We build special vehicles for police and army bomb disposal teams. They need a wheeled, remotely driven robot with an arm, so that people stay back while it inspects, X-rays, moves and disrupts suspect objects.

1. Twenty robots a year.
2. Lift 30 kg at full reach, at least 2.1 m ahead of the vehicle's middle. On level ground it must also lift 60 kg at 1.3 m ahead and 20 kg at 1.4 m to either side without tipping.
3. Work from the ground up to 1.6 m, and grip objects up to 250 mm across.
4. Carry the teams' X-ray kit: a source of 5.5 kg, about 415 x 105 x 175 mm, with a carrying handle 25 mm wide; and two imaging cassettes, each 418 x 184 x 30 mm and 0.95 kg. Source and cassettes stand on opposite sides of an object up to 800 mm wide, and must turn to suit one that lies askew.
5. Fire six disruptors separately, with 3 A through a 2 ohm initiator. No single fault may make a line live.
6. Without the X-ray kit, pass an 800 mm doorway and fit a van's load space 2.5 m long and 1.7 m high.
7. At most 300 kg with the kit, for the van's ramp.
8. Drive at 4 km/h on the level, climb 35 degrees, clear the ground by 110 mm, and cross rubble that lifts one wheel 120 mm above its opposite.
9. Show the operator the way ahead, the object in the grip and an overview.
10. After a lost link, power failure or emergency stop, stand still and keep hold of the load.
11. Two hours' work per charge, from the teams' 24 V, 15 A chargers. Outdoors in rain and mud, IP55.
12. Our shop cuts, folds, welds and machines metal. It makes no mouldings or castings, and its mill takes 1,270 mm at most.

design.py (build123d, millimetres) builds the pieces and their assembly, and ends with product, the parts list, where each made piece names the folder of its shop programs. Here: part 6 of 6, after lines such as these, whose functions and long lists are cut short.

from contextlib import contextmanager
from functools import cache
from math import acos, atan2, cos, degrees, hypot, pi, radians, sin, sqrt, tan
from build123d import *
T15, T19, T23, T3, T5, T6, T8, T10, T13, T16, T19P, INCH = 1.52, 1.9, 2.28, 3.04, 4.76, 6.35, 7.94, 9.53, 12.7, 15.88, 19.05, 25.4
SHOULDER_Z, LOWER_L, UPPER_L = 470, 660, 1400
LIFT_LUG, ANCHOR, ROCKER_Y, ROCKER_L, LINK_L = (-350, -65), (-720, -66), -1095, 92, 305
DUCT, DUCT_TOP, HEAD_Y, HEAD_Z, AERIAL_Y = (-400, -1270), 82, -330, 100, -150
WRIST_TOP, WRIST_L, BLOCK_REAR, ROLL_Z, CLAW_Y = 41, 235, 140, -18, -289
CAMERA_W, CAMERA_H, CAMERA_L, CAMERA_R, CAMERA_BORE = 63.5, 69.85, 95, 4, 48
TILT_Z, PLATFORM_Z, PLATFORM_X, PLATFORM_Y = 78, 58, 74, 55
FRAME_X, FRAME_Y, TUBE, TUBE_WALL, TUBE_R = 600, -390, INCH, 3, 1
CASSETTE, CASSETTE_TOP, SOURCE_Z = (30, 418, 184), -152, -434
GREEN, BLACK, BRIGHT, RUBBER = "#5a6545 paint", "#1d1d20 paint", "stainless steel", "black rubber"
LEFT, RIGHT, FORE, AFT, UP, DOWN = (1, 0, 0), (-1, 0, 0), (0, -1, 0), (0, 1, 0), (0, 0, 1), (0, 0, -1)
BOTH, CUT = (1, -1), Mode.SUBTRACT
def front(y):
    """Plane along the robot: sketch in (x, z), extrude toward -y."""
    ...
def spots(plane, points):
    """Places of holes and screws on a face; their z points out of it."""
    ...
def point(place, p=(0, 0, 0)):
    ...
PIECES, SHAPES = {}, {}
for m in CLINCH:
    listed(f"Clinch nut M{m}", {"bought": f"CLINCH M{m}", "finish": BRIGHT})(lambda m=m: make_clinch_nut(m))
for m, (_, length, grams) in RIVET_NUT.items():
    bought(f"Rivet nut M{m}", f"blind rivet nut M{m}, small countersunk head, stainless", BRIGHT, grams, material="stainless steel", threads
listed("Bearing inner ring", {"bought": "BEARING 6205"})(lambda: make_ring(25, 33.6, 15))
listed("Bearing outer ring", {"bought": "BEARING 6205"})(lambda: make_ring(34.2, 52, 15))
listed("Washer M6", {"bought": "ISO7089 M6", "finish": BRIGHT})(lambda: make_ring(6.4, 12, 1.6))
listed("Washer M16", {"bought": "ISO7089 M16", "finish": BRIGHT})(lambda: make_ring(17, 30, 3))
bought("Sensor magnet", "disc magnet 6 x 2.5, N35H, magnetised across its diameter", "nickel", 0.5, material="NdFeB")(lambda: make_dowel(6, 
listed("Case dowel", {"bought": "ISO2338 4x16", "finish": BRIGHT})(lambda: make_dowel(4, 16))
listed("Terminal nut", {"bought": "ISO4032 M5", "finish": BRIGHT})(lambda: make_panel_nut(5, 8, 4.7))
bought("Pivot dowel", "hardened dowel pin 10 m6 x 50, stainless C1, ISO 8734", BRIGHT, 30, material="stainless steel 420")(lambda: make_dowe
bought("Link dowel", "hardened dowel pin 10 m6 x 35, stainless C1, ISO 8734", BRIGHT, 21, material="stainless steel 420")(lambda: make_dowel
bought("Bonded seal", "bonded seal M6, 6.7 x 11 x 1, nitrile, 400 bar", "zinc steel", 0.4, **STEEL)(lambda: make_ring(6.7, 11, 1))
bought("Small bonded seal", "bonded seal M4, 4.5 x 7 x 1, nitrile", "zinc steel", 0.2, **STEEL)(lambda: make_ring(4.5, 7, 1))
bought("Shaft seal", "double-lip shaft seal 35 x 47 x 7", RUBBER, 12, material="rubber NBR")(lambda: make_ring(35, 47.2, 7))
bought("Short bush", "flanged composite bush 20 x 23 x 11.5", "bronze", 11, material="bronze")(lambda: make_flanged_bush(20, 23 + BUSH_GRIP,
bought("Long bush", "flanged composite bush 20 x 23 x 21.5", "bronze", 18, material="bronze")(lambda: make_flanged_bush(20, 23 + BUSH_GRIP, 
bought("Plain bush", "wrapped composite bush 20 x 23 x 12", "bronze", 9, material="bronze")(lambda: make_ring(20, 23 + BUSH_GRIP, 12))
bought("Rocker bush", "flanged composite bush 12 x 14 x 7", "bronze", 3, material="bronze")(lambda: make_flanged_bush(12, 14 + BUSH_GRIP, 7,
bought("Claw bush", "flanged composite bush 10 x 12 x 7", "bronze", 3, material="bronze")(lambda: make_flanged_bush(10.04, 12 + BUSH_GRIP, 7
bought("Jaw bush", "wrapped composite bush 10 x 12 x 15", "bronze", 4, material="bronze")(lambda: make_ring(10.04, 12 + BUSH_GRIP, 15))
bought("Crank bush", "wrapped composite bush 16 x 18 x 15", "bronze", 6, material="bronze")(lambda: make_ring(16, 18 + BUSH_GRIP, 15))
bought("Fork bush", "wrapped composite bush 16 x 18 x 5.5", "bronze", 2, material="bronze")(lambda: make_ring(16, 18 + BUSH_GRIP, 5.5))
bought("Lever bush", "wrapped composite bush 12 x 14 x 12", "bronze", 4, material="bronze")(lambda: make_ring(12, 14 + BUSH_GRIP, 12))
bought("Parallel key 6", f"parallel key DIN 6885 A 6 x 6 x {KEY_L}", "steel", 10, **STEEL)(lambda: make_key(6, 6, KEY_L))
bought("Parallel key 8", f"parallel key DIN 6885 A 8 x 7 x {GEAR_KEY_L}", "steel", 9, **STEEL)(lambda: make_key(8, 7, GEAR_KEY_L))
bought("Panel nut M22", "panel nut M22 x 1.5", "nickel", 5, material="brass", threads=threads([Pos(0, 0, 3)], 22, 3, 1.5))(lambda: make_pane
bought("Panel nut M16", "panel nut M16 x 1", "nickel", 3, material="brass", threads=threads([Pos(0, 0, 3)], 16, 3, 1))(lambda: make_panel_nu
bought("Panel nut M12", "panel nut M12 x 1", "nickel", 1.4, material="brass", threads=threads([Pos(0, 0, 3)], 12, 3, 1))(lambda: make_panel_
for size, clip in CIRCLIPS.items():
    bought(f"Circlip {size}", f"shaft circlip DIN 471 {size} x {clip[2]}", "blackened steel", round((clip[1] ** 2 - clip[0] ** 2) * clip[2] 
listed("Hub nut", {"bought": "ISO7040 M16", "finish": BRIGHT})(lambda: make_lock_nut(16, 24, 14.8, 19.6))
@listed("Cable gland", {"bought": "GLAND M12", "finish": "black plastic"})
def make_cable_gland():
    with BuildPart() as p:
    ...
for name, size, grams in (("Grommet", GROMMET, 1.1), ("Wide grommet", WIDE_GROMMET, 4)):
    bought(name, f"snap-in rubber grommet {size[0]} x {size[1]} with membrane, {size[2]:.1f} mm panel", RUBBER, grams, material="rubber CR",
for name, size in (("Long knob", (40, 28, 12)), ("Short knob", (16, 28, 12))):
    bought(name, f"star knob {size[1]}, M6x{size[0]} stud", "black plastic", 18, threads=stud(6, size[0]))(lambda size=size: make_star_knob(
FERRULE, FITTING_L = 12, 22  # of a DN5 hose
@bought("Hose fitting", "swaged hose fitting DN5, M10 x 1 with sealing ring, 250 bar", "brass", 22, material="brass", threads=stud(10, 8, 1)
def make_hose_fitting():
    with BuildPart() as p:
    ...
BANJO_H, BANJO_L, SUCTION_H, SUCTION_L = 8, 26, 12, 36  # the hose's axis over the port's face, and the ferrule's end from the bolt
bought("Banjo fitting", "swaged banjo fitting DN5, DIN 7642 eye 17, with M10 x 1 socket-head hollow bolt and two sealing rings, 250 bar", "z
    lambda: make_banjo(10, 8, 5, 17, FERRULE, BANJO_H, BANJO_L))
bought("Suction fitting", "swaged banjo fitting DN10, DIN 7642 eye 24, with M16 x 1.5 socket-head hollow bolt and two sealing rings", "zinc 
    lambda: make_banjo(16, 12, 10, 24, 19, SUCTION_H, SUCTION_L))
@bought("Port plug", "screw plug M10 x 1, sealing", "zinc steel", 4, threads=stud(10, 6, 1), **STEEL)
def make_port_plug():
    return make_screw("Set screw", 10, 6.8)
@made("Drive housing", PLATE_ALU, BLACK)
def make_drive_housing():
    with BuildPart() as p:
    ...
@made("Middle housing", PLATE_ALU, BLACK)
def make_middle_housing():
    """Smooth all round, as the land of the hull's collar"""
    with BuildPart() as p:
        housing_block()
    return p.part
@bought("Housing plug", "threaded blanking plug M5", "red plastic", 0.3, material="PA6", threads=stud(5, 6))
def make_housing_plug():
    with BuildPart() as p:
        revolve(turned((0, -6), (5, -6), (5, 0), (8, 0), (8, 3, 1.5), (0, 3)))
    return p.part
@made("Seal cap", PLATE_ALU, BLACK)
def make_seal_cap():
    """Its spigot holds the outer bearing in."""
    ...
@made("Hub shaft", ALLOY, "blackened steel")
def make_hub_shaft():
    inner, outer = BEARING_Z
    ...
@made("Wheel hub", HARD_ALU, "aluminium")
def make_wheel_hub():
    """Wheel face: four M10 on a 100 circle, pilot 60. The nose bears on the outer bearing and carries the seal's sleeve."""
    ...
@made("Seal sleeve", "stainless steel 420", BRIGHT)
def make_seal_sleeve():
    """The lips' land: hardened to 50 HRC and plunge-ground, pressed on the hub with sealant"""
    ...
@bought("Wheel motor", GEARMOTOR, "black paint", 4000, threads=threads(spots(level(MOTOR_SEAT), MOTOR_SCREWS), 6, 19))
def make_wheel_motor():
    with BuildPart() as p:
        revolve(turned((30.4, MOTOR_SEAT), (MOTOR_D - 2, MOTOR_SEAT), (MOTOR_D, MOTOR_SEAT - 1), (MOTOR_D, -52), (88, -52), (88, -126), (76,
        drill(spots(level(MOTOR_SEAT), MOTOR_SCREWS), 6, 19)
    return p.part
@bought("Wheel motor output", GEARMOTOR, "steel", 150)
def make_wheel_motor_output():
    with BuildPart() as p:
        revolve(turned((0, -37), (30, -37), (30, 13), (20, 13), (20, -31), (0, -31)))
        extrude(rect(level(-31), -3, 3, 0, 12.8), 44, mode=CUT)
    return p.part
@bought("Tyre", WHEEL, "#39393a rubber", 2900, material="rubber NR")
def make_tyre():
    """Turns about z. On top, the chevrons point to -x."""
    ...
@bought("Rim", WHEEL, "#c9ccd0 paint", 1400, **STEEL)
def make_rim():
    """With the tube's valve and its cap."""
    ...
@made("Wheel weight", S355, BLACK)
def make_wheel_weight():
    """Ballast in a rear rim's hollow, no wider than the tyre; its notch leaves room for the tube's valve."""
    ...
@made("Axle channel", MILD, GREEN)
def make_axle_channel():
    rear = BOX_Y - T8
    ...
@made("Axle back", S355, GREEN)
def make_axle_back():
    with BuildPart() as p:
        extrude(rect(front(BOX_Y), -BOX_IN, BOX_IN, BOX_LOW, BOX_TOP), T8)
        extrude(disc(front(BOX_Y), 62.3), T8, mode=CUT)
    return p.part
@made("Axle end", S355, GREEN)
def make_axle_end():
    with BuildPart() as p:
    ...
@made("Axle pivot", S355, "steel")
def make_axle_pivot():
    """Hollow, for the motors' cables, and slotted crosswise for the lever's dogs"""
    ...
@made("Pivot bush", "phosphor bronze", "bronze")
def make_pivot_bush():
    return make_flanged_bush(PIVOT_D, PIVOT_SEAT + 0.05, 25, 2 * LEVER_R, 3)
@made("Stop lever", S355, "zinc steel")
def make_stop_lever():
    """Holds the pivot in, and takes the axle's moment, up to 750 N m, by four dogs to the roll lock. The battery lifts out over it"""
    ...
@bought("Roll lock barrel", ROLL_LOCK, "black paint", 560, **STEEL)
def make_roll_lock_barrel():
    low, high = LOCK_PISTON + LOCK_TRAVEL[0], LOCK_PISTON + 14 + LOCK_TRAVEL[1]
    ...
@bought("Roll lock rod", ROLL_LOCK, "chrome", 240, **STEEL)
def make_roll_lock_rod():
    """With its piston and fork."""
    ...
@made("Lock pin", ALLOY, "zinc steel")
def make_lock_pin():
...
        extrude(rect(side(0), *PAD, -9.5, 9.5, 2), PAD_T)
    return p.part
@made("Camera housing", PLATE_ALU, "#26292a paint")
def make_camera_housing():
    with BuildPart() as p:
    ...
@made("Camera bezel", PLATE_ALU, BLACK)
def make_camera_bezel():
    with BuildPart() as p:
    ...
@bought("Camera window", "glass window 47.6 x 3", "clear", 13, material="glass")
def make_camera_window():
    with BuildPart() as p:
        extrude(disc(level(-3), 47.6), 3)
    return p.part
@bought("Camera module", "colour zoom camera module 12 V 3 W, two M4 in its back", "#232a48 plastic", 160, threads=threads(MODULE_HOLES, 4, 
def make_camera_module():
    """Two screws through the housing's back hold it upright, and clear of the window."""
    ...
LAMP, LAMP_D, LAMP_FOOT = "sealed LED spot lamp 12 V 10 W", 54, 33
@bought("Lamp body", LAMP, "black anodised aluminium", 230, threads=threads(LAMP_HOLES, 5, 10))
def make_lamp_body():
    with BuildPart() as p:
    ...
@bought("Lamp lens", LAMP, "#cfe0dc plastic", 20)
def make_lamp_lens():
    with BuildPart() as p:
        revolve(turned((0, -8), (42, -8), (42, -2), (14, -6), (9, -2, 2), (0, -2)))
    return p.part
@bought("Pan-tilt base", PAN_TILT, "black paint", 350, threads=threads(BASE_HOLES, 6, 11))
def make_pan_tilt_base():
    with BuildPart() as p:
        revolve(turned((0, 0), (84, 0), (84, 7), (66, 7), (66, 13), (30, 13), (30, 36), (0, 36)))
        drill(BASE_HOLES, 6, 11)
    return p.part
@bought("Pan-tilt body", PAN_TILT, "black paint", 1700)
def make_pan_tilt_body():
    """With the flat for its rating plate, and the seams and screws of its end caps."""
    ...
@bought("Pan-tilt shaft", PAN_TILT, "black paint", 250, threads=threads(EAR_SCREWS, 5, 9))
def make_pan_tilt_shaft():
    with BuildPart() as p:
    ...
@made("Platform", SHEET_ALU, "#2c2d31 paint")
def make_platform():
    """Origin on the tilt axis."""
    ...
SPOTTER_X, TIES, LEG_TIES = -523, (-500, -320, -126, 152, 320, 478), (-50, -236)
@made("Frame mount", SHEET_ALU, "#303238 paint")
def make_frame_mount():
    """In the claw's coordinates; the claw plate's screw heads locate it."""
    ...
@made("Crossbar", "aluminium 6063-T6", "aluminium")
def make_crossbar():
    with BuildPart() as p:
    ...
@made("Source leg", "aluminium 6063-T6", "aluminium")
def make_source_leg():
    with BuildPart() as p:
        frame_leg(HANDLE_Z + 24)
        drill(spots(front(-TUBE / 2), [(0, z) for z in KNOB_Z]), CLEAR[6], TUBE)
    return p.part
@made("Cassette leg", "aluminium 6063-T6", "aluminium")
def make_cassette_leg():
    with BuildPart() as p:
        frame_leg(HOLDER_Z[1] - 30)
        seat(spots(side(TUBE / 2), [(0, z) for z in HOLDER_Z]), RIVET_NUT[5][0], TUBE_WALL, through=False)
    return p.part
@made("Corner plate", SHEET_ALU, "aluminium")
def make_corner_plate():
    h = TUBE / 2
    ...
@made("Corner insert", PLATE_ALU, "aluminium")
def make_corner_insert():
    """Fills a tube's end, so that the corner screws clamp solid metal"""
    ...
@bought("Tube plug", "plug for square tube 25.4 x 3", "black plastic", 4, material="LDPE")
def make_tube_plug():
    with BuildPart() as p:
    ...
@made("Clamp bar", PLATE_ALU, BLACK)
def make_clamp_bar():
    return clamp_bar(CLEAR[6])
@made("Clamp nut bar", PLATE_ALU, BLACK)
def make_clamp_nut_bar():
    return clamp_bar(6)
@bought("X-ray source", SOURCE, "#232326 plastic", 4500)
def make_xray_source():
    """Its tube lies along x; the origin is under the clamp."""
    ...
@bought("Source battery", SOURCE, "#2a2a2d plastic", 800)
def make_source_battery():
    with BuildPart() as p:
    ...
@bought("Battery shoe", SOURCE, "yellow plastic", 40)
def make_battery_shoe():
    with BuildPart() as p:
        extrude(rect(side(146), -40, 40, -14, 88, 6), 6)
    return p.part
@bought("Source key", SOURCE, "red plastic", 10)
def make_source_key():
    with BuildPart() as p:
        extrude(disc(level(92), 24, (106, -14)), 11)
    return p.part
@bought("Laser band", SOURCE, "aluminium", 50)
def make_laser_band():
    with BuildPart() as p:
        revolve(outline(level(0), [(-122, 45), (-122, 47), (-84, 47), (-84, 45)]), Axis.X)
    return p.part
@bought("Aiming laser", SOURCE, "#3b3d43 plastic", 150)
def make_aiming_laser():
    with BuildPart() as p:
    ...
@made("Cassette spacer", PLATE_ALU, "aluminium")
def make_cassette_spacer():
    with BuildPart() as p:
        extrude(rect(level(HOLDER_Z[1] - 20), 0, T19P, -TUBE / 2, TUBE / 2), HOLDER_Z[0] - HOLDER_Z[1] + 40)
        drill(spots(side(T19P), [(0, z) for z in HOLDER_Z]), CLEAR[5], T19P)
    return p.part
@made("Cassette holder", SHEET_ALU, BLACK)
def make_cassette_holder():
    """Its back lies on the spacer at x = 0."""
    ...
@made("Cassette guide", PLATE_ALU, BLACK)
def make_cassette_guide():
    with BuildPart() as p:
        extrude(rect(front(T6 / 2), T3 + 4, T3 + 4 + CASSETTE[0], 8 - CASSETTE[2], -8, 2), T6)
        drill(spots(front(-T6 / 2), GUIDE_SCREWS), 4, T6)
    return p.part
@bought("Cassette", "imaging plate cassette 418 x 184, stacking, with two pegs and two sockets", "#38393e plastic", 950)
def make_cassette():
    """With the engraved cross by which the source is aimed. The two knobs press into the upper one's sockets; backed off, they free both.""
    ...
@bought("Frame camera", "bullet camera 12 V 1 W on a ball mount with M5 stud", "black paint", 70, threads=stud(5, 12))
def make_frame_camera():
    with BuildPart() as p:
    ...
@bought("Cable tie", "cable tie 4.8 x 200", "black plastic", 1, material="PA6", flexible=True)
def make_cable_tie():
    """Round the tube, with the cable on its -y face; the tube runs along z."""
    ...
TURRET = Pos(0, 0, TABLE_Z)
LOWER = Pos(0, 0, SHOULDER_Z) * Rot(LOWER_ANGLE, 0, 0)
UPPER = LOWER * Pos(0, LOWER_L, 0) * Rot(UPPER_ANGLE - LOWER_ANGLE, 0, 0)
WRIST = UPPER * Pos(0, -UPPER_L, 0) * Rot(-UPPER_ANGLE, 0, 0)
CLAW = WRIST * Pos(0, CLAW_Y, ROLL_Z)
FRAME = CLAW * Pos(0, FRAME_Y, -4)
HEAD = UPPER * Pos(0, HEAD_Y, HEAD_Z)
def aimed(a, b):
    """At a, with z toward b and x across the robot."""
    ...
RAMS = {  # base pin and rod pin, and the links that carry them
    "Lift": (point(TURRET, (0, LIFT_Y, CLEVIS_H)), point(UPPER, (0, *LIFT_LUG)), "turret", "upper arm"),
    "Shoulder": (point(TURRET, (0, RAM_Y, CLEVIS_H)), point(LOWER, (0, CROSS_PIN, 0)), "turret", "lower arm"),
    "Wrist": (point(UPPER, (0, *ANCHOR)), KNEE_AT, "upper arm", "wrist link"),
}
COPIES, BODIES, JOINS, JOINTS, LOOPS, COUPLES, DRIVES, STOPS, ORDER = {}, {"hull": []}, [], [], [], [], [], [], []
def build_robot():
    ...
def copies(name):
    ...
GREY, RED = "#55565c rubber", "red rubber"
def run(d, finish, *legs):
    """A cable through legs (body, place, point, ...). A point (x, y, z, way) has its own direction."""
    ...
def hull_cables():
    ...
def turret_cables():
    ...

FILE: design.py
def arm_cables():
    lower, upper, wrist = (lambda *points, body=body, place=place: (body, place, *points) for body, place in (("lower arm", LOWER), ("upper arm", UPPER), ("wrist", WRIST)))
    ram, z = aimed(*RAMS["Wrist"][:2]), LID_Z + T10 + 21
    held = lambda body, place, u, s: (body, place, *((u, s * v * LINE_W, LINE_H / 2, (0, s, 0)) for v in (-0.5, 0.5)))
    # Between its clamps each hose has a free loop for shoulder, elbow and wrist
    for k, (x, u) in enumerate(zip(HOSE_X, LINE_WAYS)):
        *first, last = (held("upper arm", UPPER * clamp, u, -1) for clamp in ARM_CLAMPS)
        up_the_arm = [("turret", TURRET, (x, -10, z, AFT), (x, 30, z + 1, AFT), (x + 6, 101, z + 17)), lower((x - 4, 239, -22), (x - 8, 268, -90), (x - 16, 322, -78), (56 + u, 352, -14)), held("lower arm", LOWER * PLATE_CLAMP, -u, 1),
                      lower((x / 2 - 3, 480, -26), (x / 3 - 4, 589, -62)), upper((-71 - 8 * k, 10, -89), (-75 - 4 * k, -90, 13 + 6 * k)), *first]
        if k < 2:
            yield run(7, RUBBER, *up_the_arm, ("wrist barrel", ram, (-60, 6, 30 + 150 * k), (-20, 0, 60 + 180 * k, LEFT)))
        else:
            yield run(7, RUBBER, *up_the_arm, last, upper((-67, -1090, -38 + 8 * k), (-70, -1300, -116 + 8 * k)), wrist((-62, -58, -92), (-30, -82 - 12 * k, ROLL_Z - 40, (0.6, 0, 0.8))))
    yield run(3, RUBBER, lower((76, 330, 36, (-1, 1, 0)), (-40, 420, 33), (-96, 520, 30), (-88, 620, 24), (-78, LOWER_L - 10, 15, (0, 1, -1))))
    # Arm harness from the junction box to the arm controller, and its leads in the duct
    rear, fore = ARM_UNIT_Y + ARM_UNIT[0] / 2 - 11, ARM_UNIT_Y - ARM_UNIT[0] / 2 + 11
    yield run(9, RUBBER, lower((104, 335, 42, AFT), (100, 420, 60), (99, 539, 61)), upper((99, -19, 62), (37, -114, 86), (0, -230, 66, FORE), (-10, -421, 66), (-8, -641, 61), (0, rear, 52, FORE)))
    for s in BOTH:
        yield run(7, RUBBER, upper((s * 5, fore, 55, FORE), (s * 4, -1002, 54), (s * 4, -1196, 44), (s * 16, DUCT[1] + 9, 60, FORE)))
    yield run(4, GREY, upper((14, fore, 55, FORE), (12, -1100, 62)), ("upper arm", UPPER * DUCT_SOCKETS[0], (0, 0, DUCT_PLATE_T - 12, (-0.8, 0, 1))))
    for k, socket in enumerate(TOOL_SOCKETS):
        yield run(3, GREY, upper((12 + 4 * k, rear, 48, AFT), (19 + 4 * k, -660, 43, AFT), (19 + 4 * k, -440 + 20 * k, 43, AFT), (9, -384 + 36 * k, 63)), ("upper arm", UPPER * socket, (0, 0, -12, UP)))
    # X-ray trigger: arm controller, relay, socket
    x, y = RELAY_AT
    yield run(3, GREY, upper((17, fore, 47, FORE), (x, y + 16, HALF + 10, FORE)))
    yield run(3, GREY, upper((x, y - 16, HALF + 10, FORE), (20, -1080, 52)), ("upper arm", UPPER * DUCT_SOCKETS[1], (0, 0, DUCT_PLATE_T - 12, (-0.8, 0, 1))))
    # Firing strip to the posts
    lug = lambda post: ("upper arm", UPPER * post, (0, 7.5, -22, UP))
    for k, post in enumerate(DUCT_POSTS[0]):
        yield run(2, RED, upper((5, STRIP_Y + 42 - 12 * k, HALF + 15, (0, 1, 0.6))), lug(post))
    for k, end in enumerate(map(lug, DUCT_POSTS[1])):
        yield run(2, RED, upper((-5, STRIP_Y + 18 - 12 * k, HALF + 15, (0, -1, 0.6)), (3 * k - 6, -690, 70, FORE), (3 * k - 6, -1060, 70, FORE)), end)
    # Through the duct's grommet: wrist sensor, and roll motor and roll sensor in an arch for the claw pitched right down
    out = lambda x, y, z: (upper((x, fore, z, FORE), (x, -1170, z - 2, FORE), (x + 2, -1190, z - 4)), ("upper arm", UPPER * DUCT_WAY[0], (*y, -4, UP), (*y, 4, UP)))
    yield run(3, RUBBER, *out(-16, (2.6, 1.6), 48), upper((-58, -1222, 62), (-56, -1150, 22), (-50, ROCKER_Y - 16, 8, (0, 1, -0.5))))
    yield run(6, RUBBER, *out(-12, (-2, 0), 55), upper((-64, -1260, 120), (-38, -1332, 168)), wrist((-4, -62, 142), (0, -82, 50, DOWN), (4, -82, -10), (24, -84, -62), (ROLL_MOTOR_AT[0], -113, ROLL_MOTOR_AT[1], (0.2, -1, -0.2))))
    yield run(3, GREY, *out(-11, (2.6, -1.6), 48), upper((-68, -1256, 116), (-32, -1332, 166)), wrist((4, -62, 142), (6, -83, 50, DOWN), (11, -105, 17), (16, -132, ROLL_Z + 22, (0, -1, -0.3))))
    # Head
    head = lambda body, *points: (body, HEAD, *points)
    yield run(9, GREY, upper((-13, rear, 50, AFT), (-20, -600, 47), (*CLIP_AT, HALF + CLIP_H, AFT), (-12, -300, 60, AFT), (-34, -235, 66), (-97, -258, 78)), head("upper arm", (-84, -30, -8), (-20, -66, 10), (70, -41, 26), (83, 41, 30)), head("head pan", (14, 38, 30, (-0.6, -0.8, 0))))
    top = TILT_Z + PLATFORM_Z
    # Camera and lamp each have a free loop behind the head, some 245 long: tilted right down it bends on 21 mm, and tilted up it stays short of the aerial
    yield run(5, RUBBER, head("head pan", (10, 41, TILT_Z, AFT), (11, 110, TILT_Z + 2), (19, 147, TILT_Z + 40)), head("head tilt", (30, 124, top + 26), (32, 62, top + CAMERA_H / 2, FORE), (32, 26, top + CAMERA_H / 2, FORE)))
    yield run(4, RUBBER, head("head pan", (-10, 41, TILT_Z, AFT), (-13, 100, TILT_Z + 6), (-26, 129, TILT_Z + 44)), head("head tilt", (-41, 95, top + 30), (-42, 22, top + LAMP_FOOT, FORE)))
    # Wrist camera and lamp, each in a loop for the claw pitched right down
    plug = ("upper arm", UPPER * spots(front(DUCT[1] - 0.3 - T3), DUCT_END_SOCKETS)[1], (*PLUG_END, (-4, 0, 3)))
    yield run(6, RUBBER, plug, upper((-58, -1328, 70), (-94, -1328, 104), (-118, -1360, 130)), wrist((-108, -16, 128), (-79, -46, 92), (-70, -88, 82.3, FORE), (-70, -124, 82.3, FORE)))
    yield run(9, RUBBER, plug, upper((-83, -1345, 57)), wrist((-124, -10, 58), (-146, -55, 26), (-103, -124, 8, FORE)))
    # X-ray kit: the roll slip ring's two leads have slack for the claw pitched right down; the kit's own are plugged into its rotor
    frame = lambda *points: ("claw", FRAME, *points)
    socket = lambda k: ("upper arm", UPPER * DUCT_SOCKETS[k], (0, 0, DUCT_PLATE_T + 18, UP))
    face, mid = -TUBE / 2 - 3, TUBE / 2 + 3
    along = lambda xs, s: [q for x in xs for q in ((x - s * 70, face - 1, mid + 11), (x, face, mid - 3, (s, 0, 0)))]
    stator = lambda k: wrist((PANCAKE_SOCKETS[k][0], LID_Y - LID_T - PANCAKE_T / 2, ROLL_Z + PANCAKE_D / 2 - 1, DOWN))
    rotor = lambda k: ("claw", CLAW, (PANCAKE_SOCKETS[k][0], 5, PANCAKE_SOCKETS[k][1], FORE))
    yield run(5, GREY, socket(1), upper((118, -1150, 96), (134, -1235, 126), (74, -1315, 136), (14, -1385, 124)), wrist((-16, -110, 108), (12, -236, 90)), stator(0))
    yield run(5, GREY, rotor(0), ("claw", CLAW, (-4, -110, 52), (10, -340, 46)),
              frame(*along(TIES[3:], 1), (538, face, 35), (602, face - 2, 45), (627, -10, 9), (FRAME_X - face, 0, LEG_TIES[0], DOWN), (FRAME_X - face, 0, LEG_TIES[1], DOWN), (650, 0, -300), (FRAME_X + 104, 14, SOURCE_Z + 92, (1, 0, -0.7))))
    yield run(3, RUBBER, ("claw", FRAME * Pos(FRAME_X, 0, SOURCE_Z), (172, 0, -30, LEFT), (186, 0, -27), (196, 0, -14, (0.4, 0, 1))))
    yield run(4, GREY, socket(0), upper((102, -1215, 61), (122, -1225, 118), (60, -1260, 152), (-10, -1340, 128)), wrist((-26, -236, 84)), stator(1))
    yield run(4, GREY, rotor(1), ("claw", CLAW, (-30, -110, 46), (-50, -260, 44)),
              frame((-64, 8, 44), (-92, face - 6, 32), *along(TIES[2::-1], -1)[1:], (-544, face, -7), (-570, -6, -42), (-556, -4, -73), (SPOTTER_X - 11.5, 0, -76, LEFT)))


if __name__ == "__main__":
    tyres = build_robot()
    assembly = Compound(children=[
        *copies("Hull floor"),  # Hull floor
        *copies("Bulkhead"),  # Bulkhead
        *copies("Hull rib"),  # Hull rib
        *copies("Battery chock"),  # Battery chock
        *copies("Floor pad"),  # Floor pad
        *copies("Hull end"),  # Hull end
        *copies("Lock anchor"),  # Lock anchor
        *copies("Hull side"),  # Hull side
        *copies("Clinch nut M4"),  # Clinch nut M4
        *copies("Pivot boss"),  # Pivot boss
        *copies("Pivot bush"),  # Pivot bush
        *copies("Middle housing"),  # Middle housing
        *copies("Bearing outer ring"),  # Bearing outer ring
        *copies("Bearing inner ring"),  # Bearing inner ring
        *copies("Hub shaft"),  # Hub shaft
        *copies("Parallel key 6"),  # Parallel key 6
        *copies("Seal cap"),  # Seal cap
        *copies("Shaft seal"),  # Shaft seal
        *copies("Wheel motor"),  # Wheel motor
        *copies("Wheel motor output"),  # Wheel motor output
        *copies("Cap screw M6x90, thread lock"),  # Cap screw M6x90, thread lock
        *copies("Cap screw M8x90, thread lock"),  # Cap screw M8x90, thread lock
        *copies("Drive collar"),  # Drive collar
        *copies("Button screw M4x10, thread lock"),  # Button screw M4x10, thread lock
        *copies("Latch anchor"),  # Latch anchor
        *copies("Button screw M4x8, thread lock"),  # Button screw M4x8, thread lock
        *copies("Deck seal"),  # Deck seal
        *copies("Axle back"),  # Axle back
        *copies("Axle pivot"),  # Axle pivot
        *copies("Axle channel"),  # Axle channel
        *copies("Axle end"),  # Axle end
        *copies("Axle lug"),  # Axle lug
        *copies("Tow loop"),  # Tow loop
        *copies("Drive housing"),  # Drive housing
        *copies("Housing plug"),  # Housing plug
        *copies("Axle hatch"),  # Axle hatch
        *copies("Button screw M3x16, thread lock"),  # Button screw M3x16, thread lock
        *copies("Rubbing strip"),  # Rubbing strip
        *copies("Button screw M3x6, thread lock"),  # Button screw M3x6, thread lock
        *copies("Terminal plate"),  # Terminal plate
        *copies("Red terminal"),  # Red terminal
        *copies("Black terminal"),  # Black terminal
        *copies("Terminal bush"),  # Terminal bush
        *copies("Terminal nut"),  # Terminal nut
        *copies("Ring lug"),  # Ring lug
        *copies("Button screw M3x8, thread lock"),  # Button screw M3x8, thread lock
        *copies("Grommet"),  # Grommet
        *copies("Stop lever"),  # Stop lever
        *copies("Lever bush"),  # Lever bush
        *copies("Cap screw M6x25, thread lock"),  # Cap screw M6x25, thread lock
        *copies("Roll lock barrel"),  # Roll lock barrel
        *copies("Roll lock rod"),  # Roll lock rod
        *copies("Lock pin"),  # Lock pin
        *copies("Circlip 12"),  # Circlip 12
        *copies("Tray pillar"),  # Tray pillar
        *copies("Button screw M6x16, thread lock"),  # Button screw M6x16, thread lock
        *copies("Tray mount"),  # Tray mount
        *copies("Electronics tray"),  # Electronics tray
        *copies("Motor controller"),  # Motor controller
        *copies("Converter"),  # Converter
        *copies("Auxiliary controller"),  # Auxiliary controller
        *copies("Radio"),  # Radio
        *copies("Contactor"),  # Contactor
        *copies("Breaker panel"),  # Breaker panel
        *copies("Firing resistor"),  # Firing resistor
        *copies("Tilt sensor"),  # Tilt sensor
        *copies("Board standoff"),  # Board standoff
        *copies("Node board"),  # Node board
        *copies("Firing board"),  # Firing board
        *copies("Button screw M6x12, thread lock"),  # Button screw M6x12, thread lock
        *copies("Battery"),  # Battery
        *copies("Post clamp"),  # Post clamp
        *copies("Battery strap"),  # Battery strap
        *copies("Battery pad"),  # Battery pad
        *copies("Bolt M8x12, thread lock"),  # Bolt M8x12, thread lock
        *copies("Battery fuse"),  # Battery fuse
        *copies("Deck"),  # Deck
        *copies("Cap screw M8x35, thread lock"),  # Cap screw M8x35, thread lock
        *copies("Nose cover"),  # Nose cover
        *copies("Hood pad"),  # Hood pad
        *copies("Clinch nut M3"),  # Clinch nut M3
        *copies("Hood seal"),  # Hood seal
        *copies("Camera housing"),  # Camera housing
        *copies("Cable gland"),  # Cable gland
        *copies("Camera module"),  # Camera module
        *copies("Small bonded seal"),  # Small bonded seal
        *copies("Cap screw M4x20, thread lock"),  # Cap screw M4x20, thread lock
        *copies("Camera window"),  # Camera window
        *copies("Hood face"),  # Hood face
        *copies("Face seal"),  # Face seal
        *copies("Camera bezel"),  # Camera bezel
        *copies("Button screw M4x16, thread lock"),  # Button screw M4x16, thread lock
        *copies("Driving lamp"),  # Driving lamp
        *copies("Left panel"),  # Left panel
        *copies("Large socket"),  # Large socket
        *copies("Panel nut M16"),  # Panel nut M16
        *copies("Small socket"),  # Small socket
        *copies("Panel nut M12"),  # Panel nut M12
        *copies("Stop button"),  # Stop button
        *copies("Right panel"),  # Right panel
        *copies("Sounder"),  # Sounder
        *copies("Camera hood"),  # Camera hood
        *copies("Hood foot"),  # Hood foot
        *copies("Latch keeper"),  # Latch keeper
        *copies("Button screw M4x6, thread lock"),  # Button screw M4x6, thread lock
        *copies("Cover seal"),  # Cover seal
        *copies("Draw latch"),  # Draw latch
        *copies("Tail cover"),  # Tail cover
        *copies("Isolator"),  # Isolator
        *copies("Panel nut M22"),  # Panel nut M22
        *copies("Arming key"),  # Arming key
        *copies("Breather"),  # Breather
        *copies("Charging socket"),  # Charging socket
        *copies("Slip ring"),  # Slip ring
        *copies("Slip ring rotor"),  # Slip ring rotor
        *copies("Cap screw M5x16, thread lock"),  # Cap screw M5x16, thread lock
        *copies("Slewing ring inner race"),  # Slewing ring inner race
        *copies("Slewing ring outer race"),  # Slewing ring outer race
        *copies("Turret table"),  # Turret table
        *copies("Shoulder lug"),  # Shoulder lug
        *copies("Clevis lug"),  # Clevis lug
        *copies("Cable entry seal"),  # Cable entry seal
        *copies("Plain bush"),  # Plain bush
        *copies("Short bush"),  # Short bush
        *copies("Cap screw M8x30, thread lock"),  # Cap screw M8x30, thread lock
        *copies("Cap screw M5x30, thread lock"),  # Cap screw M5x30, thread lock
        *copies("Bolt M10x16, thread lock"),  # Bolt M10x16, thread lock
        *copies("Access plug"),  # Access plug
        *copies("Slew motor"),  # Slew motor
        *copies("Slew motor shaft"),  # Slew motor shaft
        *copies("Slew relief valve"),  # Slew relief valve
        *copies("Slew pinion"),  # Slew pinion
        *copies("Pinion washer"),  # Pinion washer
        *copies("Countersunk screw M6x20, thread lock"),  # Countersunk screw M6x20, thread lock
        *copies("Cap screw M8x25, thread lock"),  # Cap screw M8x25, thread lock
        *copies("Shoulder cylinder barrel"),  # Shoulder cylinder barrel
        *copies("Shoulder cylinder rod"),  # Shoulder cylinder rod
        *copies("Clevis pin"),  # Clevis pin
        *copies("Circlip 20"),  # Circlip 20
        *copies("Arm brace"),  # Arm brace
        *copies("Arm leg"),  # Arm leg
        *copies("Shoulder sleeve"),  # Shoulder sleeve
        *copies("Cross sleeve"),  # Cross sleeve
        *copies("Elbow sleeve"),  # Elbow sleeve
        *copies("Rivet nut M6"),  # Rivet nut M6
        *copies("Long bush"),  # Long bush
        *copies("Arm plate"),  # Arm plate
        *copies("Washer M6"),  # Washer M6
        *copies("Bolt M6x20, thread lock"),  # Bolt M6x20, thread lock
        *copies("Junction box"),  # Junction box
        *copies("Button screw M4x35, thread lock"),  # Button screw M4x35, thread lock
        *copies("Whip bracket"),  # Whip bracket
        *copies("Whip aerial"),  # Whip aerial
        *copies("Line clamp"),  # Line clamp
        *copies("Shoulder shim"),  # Shoulder shim
        *copies("Shoulder pin"),  # Shoulder pin
        *copies("Magnet holder"),  # Magnet holder
        *copies("Sensor magnet"),  # Sensor magnet
        *copies("Angle sensor"),  # Angle sensor
        *copies("Cross pin"),  # Cross pin
        *copies("Set screw M6x6, thread lock"),  # Set screw M6x6, thread lock
        *copies("Lift cylinder barrel"),  # Lift cylinder barrel
        *copies("Lift cylinder rod"),  # Lift cylinder rod
        *copies("Hose fitting"),  # Hose fitting
        *copies("Upper arm"),  # Upper arm
        *copies("Arm tail"),  # Arm tail
        *copies("Elbow hub"),  # Elbow hub
        *copies("Wrist hub"),  # Wrist hub
        *copies("Arm cap"),  # Arm cap
        *copies("Lift lug"),  # Lift lug
        *copies("Anchor lug"),  # Anchor lug
        *copies("Duct rail"),  # Duct rail
        *copies("Duct end"),  # Duct end
        *copies("Rocker bush"),  # Rocker bush
        *copies("Rocker"),  # Rocker
        *copies("Fork bush"),  # Fork bush
        *copies("Rocker shaft"),  # Rocker shaft

        *copies("Set screw M6x12, thread lock"),  # Set screw M6x12, thread lock
        *copies("Sensor spacer"),  # Sensor spacer
        *copies("Button screw M3x12, thread lock"),  # Button screw M3x12, thread lock
        *copies("Plugged socket"),  # Plugged socket
        *copies("Rivet nut M8"),  # Rivet nut M8
        *copies("Rivet nut M10"),  # Rivet nut M10
        *copies("Tool stub"),  # Tool stub
        *copies("Bolt M8x60, thread lock"),  # Bolt M8x60, thread lock
        *copies("Elbow pin"),  # Elbow pin
        *copies("Set screw M8x8, thread lock"),  # Set screw M8x8, thread lock
        *copies("Terminal strip"),  # Terminal strip
        *copies("Button screw M3x14, thread lock"),  # Button screw M3x14, thread lock
        *copies("Arm controller"),  # Arm controller
        *copies("Trigger relay"),  # Trigger relay
        *copies("Cable clamp"),  # Cable clamp
        *copies("Cable duct"),  # Cable duct
        *copies("Socket plate"),  # Socket plate
        *copies("Short post plate"),  # Short post plate
        *copies("Long post plate"),  # Long post plate
        *copies("Mast aerial"),  # Mast aerial
        *copies("Power pack"),  # Power pack
        *copies("Tank floor"),  # Tank floor
        *copies("Tank front"),  # Tank front
        *copies("Tank back"),  # Tank back
        *copies("Small tank boss"),  # Small tank boss
        *copies("Large tank boss"),  # Large tank boss
        *copies("Suction pipe"),  # Suction pipe
        *copies("Tank rim"),  # Tank rim
        *copies("Sight plug"),  # Sight plug
        *copies("Suction fitting"),  # Suction fitting
        *copies("Bonded seal"),  # Bonded seal
        *copies("Cap screw M6x20, thread lock"),  # Cap screw M6x20, thread lock
        *copies("Tank gasket"),  # Tank gasket
        *copies("Tank lid"),  # Tank lid
        *copies("Button screw M5x20, thread lock"),  # Button screw M5x20, thread lock
        *copies("Filler cap"),  # Filler cap
        *copies("Tank cock"),  # Tank cock
        *copies("Holding valve block"),  # Holding valve block
        *copies("Cap screw M6x30, thread lock"),  # Cap screw M6x30, thread lock
        *copies("Hose clamp"),  # Hose clamp
        *copies("Bolt M6x45, thread lock"),  # Bolt M6x45, thread lock
        *copies("Valve manifold"),  # Valve manifold
        *copies("Port plug"),  # Port plug
        *copies("Banjo fitting"),  # Banjo fitting
        *copies("Solenoid valve"),  # Solenoid valve
        *copies("Cap screw M4x30, thread lock"),  # Cap screw M4x30, thread lock
        *copies("Cap screw M6x50, thread lock"),  # Cap screw M6x50, thread lock
        *copies("Valve cover"),  # Valve cover
        *copies("Driver base"),  # Driver base
        *copies("Button screw M5x10, thread lock"),  # Button screw M5x10, thread lock
        *copies("Driver gasket"),  # Driver gasket
        *copies("Cover standoff"),  # Cover standoff
        *copies("Driver cover"),  # Driver cover
        *copies("Head stand"),  # Head stand
        *copies("Pan-tilt base"),  # Pan-tilt base
        *copies("Pan-tilt body"),  # Pan-tilt body
        *copies("Pan-tilt shaft"),  # Pan-tilt shaft
        *copies("Platform"),  # Platform
        *copies("Button screw M4x12, thread lock"),  # Button screw M4x12, thread lock
        *copies("Lamp body"),  # Lamp body
        *copies("Lamp lens"),  # Lamp lens
        *copies("Button screw M5x8, thread lock"),  # Button screw M5x8, thread lock
        *copies("Tool socket"),  # Tool socket
        *copies("Bearing block"),  # Bearing block
        *copies("Bearing spacer"),  # Bearing spacer
        *copies("Inner spacer"),  # Inner spacer
        *copies("Gear case"),  # Gear case
        *copies("Case dowel"),  # Case dowel
        *copies("Countersunk screw M6x25, thread lock"),  # Countersunk screw M6x25, thread lock
        *copies("Roll motor"),  # Roll motor
        *copies("Roll motor shaft"),  # Roll motor shaft
        *copies("Countersunk screw M4x20, thread lock"),  # Countersunk screw M4x20, thread lock
        *copies("Roll pinion"),  # Roll pinion
        *copies("Claw spindle"),  # Claw spindle
        *copies("Gear case lid"),  # Gear case lid
        *copies("Parallel key 8"),  # Parallel key 8
        *copies("Roll gear"),  # Roll gear
        *copies("Gear spacer"),  # Gear spacer
        *copies("Roll slip ring"),  # Roll slip ring
        *copies("Roll slip ring rotor"),  # Roll slip ring rotor
        *copies("Countersunk screw M3x16, thread lock"),  # Countersunk screw M3x16, thread lock
        *copies("Spindle nut"),  # Spindle nut
        *copies("Roll sensor"),  # Roll sensor
        *copies("Roll sensor ring"),  # Roll sensor ring
        *copies("Union seal"),  # Union seal
        *copies("Union rotor"),  # Union rotor
        *copies("Union housing"),  # Union housing
        *copies("Cap screw M5x25, thread lock"),  # Cap screw M5x25, thread lock
        *copies("Transfer tube"),  # Transfer tube
        *copies("Left cheek"),  # Left cheek
        *copies("Right cheek"),  # Right cheek
        *copies("Wrist crank"),  # Wrist crank
        *copies("Crank bush"),  # Crank bush
        *copies("Countersunk screw M10x25, thread lock"),  # Countersunk screw M10x25, thread lock
        *copies("Wrist top"),  # Wrist top
        *copies("Wide grommet"),  # Wide grommet
        *copies("Countersunk screw M6x16, thread lock"),  # Countersunk screw M6x16, thread lock
        *copies("Countersunk screw M5x12, thread lock"),  # Countersunk screw M5x12, thread lock
        *copies("Cap screw M5x12, thread lock"),  # Cap screw M5x12, thread lock
        *copies("Wrist pin"),  # Wrist pin
        *copies("Set screw M5x10, thread lock"),  # Set screw M5x10, thread lock
        *copies("Wrist cylinder barrel"),  # Wrist cylinder barrel
        *copies("Wrist cylinder rod"),  # Wrist cylinder rod
        *copies("Link pin"),  # Link pin
        *copies("Circlip 16"),  # Circlip 16
        *copies("Link spacer"),  # Link spacer
        *copies("Wrist link"),  # Wrist link
        *copies("Claw body"),  # Claw body
        *copies("Cap screw M6x35, thread lock"),  # Cap screw M6x35, thread lock
        *copies("Claw cylinder barrel"),  # Claw cylinder barrel
        *copies("Claw cylinder rod"),  # Claw cylinder rod
        *copies("Crosshead"),  # Crosshead
        *copies("Jaw"),  # Jaw
        *copies("Jaw bush"),  # Jaw bush
        *copies("Jaw pad"),  # Jaw pad
        *copies("Crank link"),  # Crank link
        *copies("Pivot dowel"),  # Pivot dowel
        *copies("Link dowel"),  # Link dowel
        *copies("Guide link"),  # Guide link
        *copies("Claw plate"),  # Claw plate
        *copies("Claw bush"),  # Claw bush
        *copies("Wheel hub"),  # Wheel hub
        *copies("Seal sleeve"),  # Seal sleeve
        *copies("Washer M16"),  # Washer M16
        *copies("Hub nut"),  # Hub nut
        *copies("Rim"),  # Rim
        *copies("Tyre"),  # Tyre
        *copies("Bolt M10x20, thread lock"),  # Bolt M10x20, thread lock
        *copies("Wheel weight"),  # Wheel weight
        *copies("Bolt M10x70, thread lock"),  # Bolt M10x70, thread lock
        *copies("Frame mount"),  # Frame mount
        *copies("Crossbar"),  # Crossbar
        *copies("Cap screw M6x10, thread lock"),  # Cap screw M6x10, thread lock
        *copies("Rivet nut M5"),  # Rivet nut M5
        *copies("Corner insert"),  # Corner insert
        *copies("Corner plate"),  # Corner plate
        *copies("Cap screw M5x14, thread lock"),  # Cap screw M5x14, thread lock
        *copies("Source leg"),  # Source leg
        *copies("Tube plug"),  # Tube plug
        *copies("Cassette leg"),  # Cassette leg
        *copies("Frame camera"),  # Frame camera
        *copies("Clamp nut bar"),  # Clamp nut bar
        *copies("Clamp bar"),  # Clamp bar
        *copies("Long knob"),  # Long knob
        *copies("X-ray source"),  # X-ray source
        *copies("Source battery"),  # Source battery
        *copies("Battery shoe"),  # Battery shoe
        *copies("Source key"),  # Source key
        *copies("Laser band"),  # Laser band
        *copies("Aiming laser"),  # Aiming laser
        *copies("Button screw M6x40, thread lock"),  # Button screw M6x40, thread lock
        *copies("Cassette spacer"),  # Cassette spacer
        *copies("Cassette holder"),  # Cassette holder
        *copies("Clinch nut M6"),  # Clinch nut M6
        *copies("Cassette guide"),  # Cassette guide
        *copies("Button screw M5x35, thread lock"),  # Button screw M5x35, thread lock
        *copies("Cassette"),  # Cassette
        *copies("Short knob"),  # Short knob
        *copies("Cable tie"),  # Cable tie
    ])

    product = {
        "name": "HOBO six-wheeled bomb disposal robot with X-ray frame",
        "yearly": 20,
        "pieces": {name: PIECES[name] for name in COPIES},
        "bodies": BODIES,
        "joins": JOINS,
        "joints": JOINTS,
        "stops": STOPS,
        "loops": LOOPS,
        "couples": COUPLES,
        "drives": DRIVES,
        # Both roll locks shut before the arm leaves its rest. The controller works out the tipping moment about the tyres from the shoulder, elbow,
        # wrist and slew angles, the links' masses, the load that the lift pressure shows and the tilt sensor, and stops each move that would leave
        # less than a quarter in hand. Reach alone doesn't tell: with the claw down, the arm stands 0.6 m further out. On level ground that gives
        #   within 35 degrees of ahead, in any pose: 75 kg to 1.5 m, 40 kg to 2.1 m, 30 kg at full reach
        #   astern the wheel weights stand over the tipping line and add nothing: at the lighter mass, 31 kg less, full reach takes only
        #   (77 - 31 x 0.52) x 0.75 / 1.91 = 24 kg, and shorter reaches take less than ahead
        #   all round, in any pose: 75 kg to 0.9 m, 40 kg to 1.2 m, 20 kg to 1.6 m, the X-ray kit to 1.9 m
        "tools": [{"on": "Jaw-1", "at": point(CLAW, (8, sum(PAD) / 2, 0)), "payload_kg": 30}],
        "rolls": {"along": FORE, "wheels": tyres},
        "cables": [*hull_cables(), *turret_cables(), *arm_cables()],
        "order": ORDER,
        "show": [
            {"move": {"roll": 400, "shoulder": 0, "elbow": 12, "head tilt": -15}, "seconds": 1.2},
            {"move": {"shoulder": 0, "elbow": 50, "wrist": -45, "head pan": 40}, "seconds": 1.2},
            {"move": {"shoulder": 60, "elbow": 55, "wrist": 5, "turret": 35, "head pan": -30}, "seconds": 1.6},
            {"move": {"claw": 36, "claw roll": 15, "turret": -25}, "seconds": 1.2},
            {"move": {"claw": 0, "claw roll": 0, "turret": 0, "shoulder": 0, "elbow": 50, "wrist": -45, "head pan": 0}, "seconds": 1.4},
            {"move": {"shoulder": 0, "elbow": 0, "wrist": 0, "head tilt": 0}, "seconds": 1.2},
        ],
        # Hatches, panels and drive housings are bedded in sealant, and the axle pivots packed with grease; neither is drawn
        # 245 kg for the robot with its wheel weights, and an estimated 13 kg for the X-ray source, cassettes and frame; watts is the mean draw
        "spec": {"grams": 258000, "volts": 24, "watts": 500, "run_hours": 2, "ip": 55, "use": "vehicle, outdoor", "flows": [
            {"of": "oil", "bar": 120, "in": mouth, "out": point(TURRET, (x, y, MANIFOLD_H - 2)), "bore": 3.5}
            for mouth, x, y in ((point(TURRET * INLET, (0, BANJO_L - 2, BANJO_H)), P_X, VALVES[0]), (point(TURRET * FRONT_PORTS[2], (0, 0, FITTING_L - 2)), T_X, VALVES[-1]))]},
    }
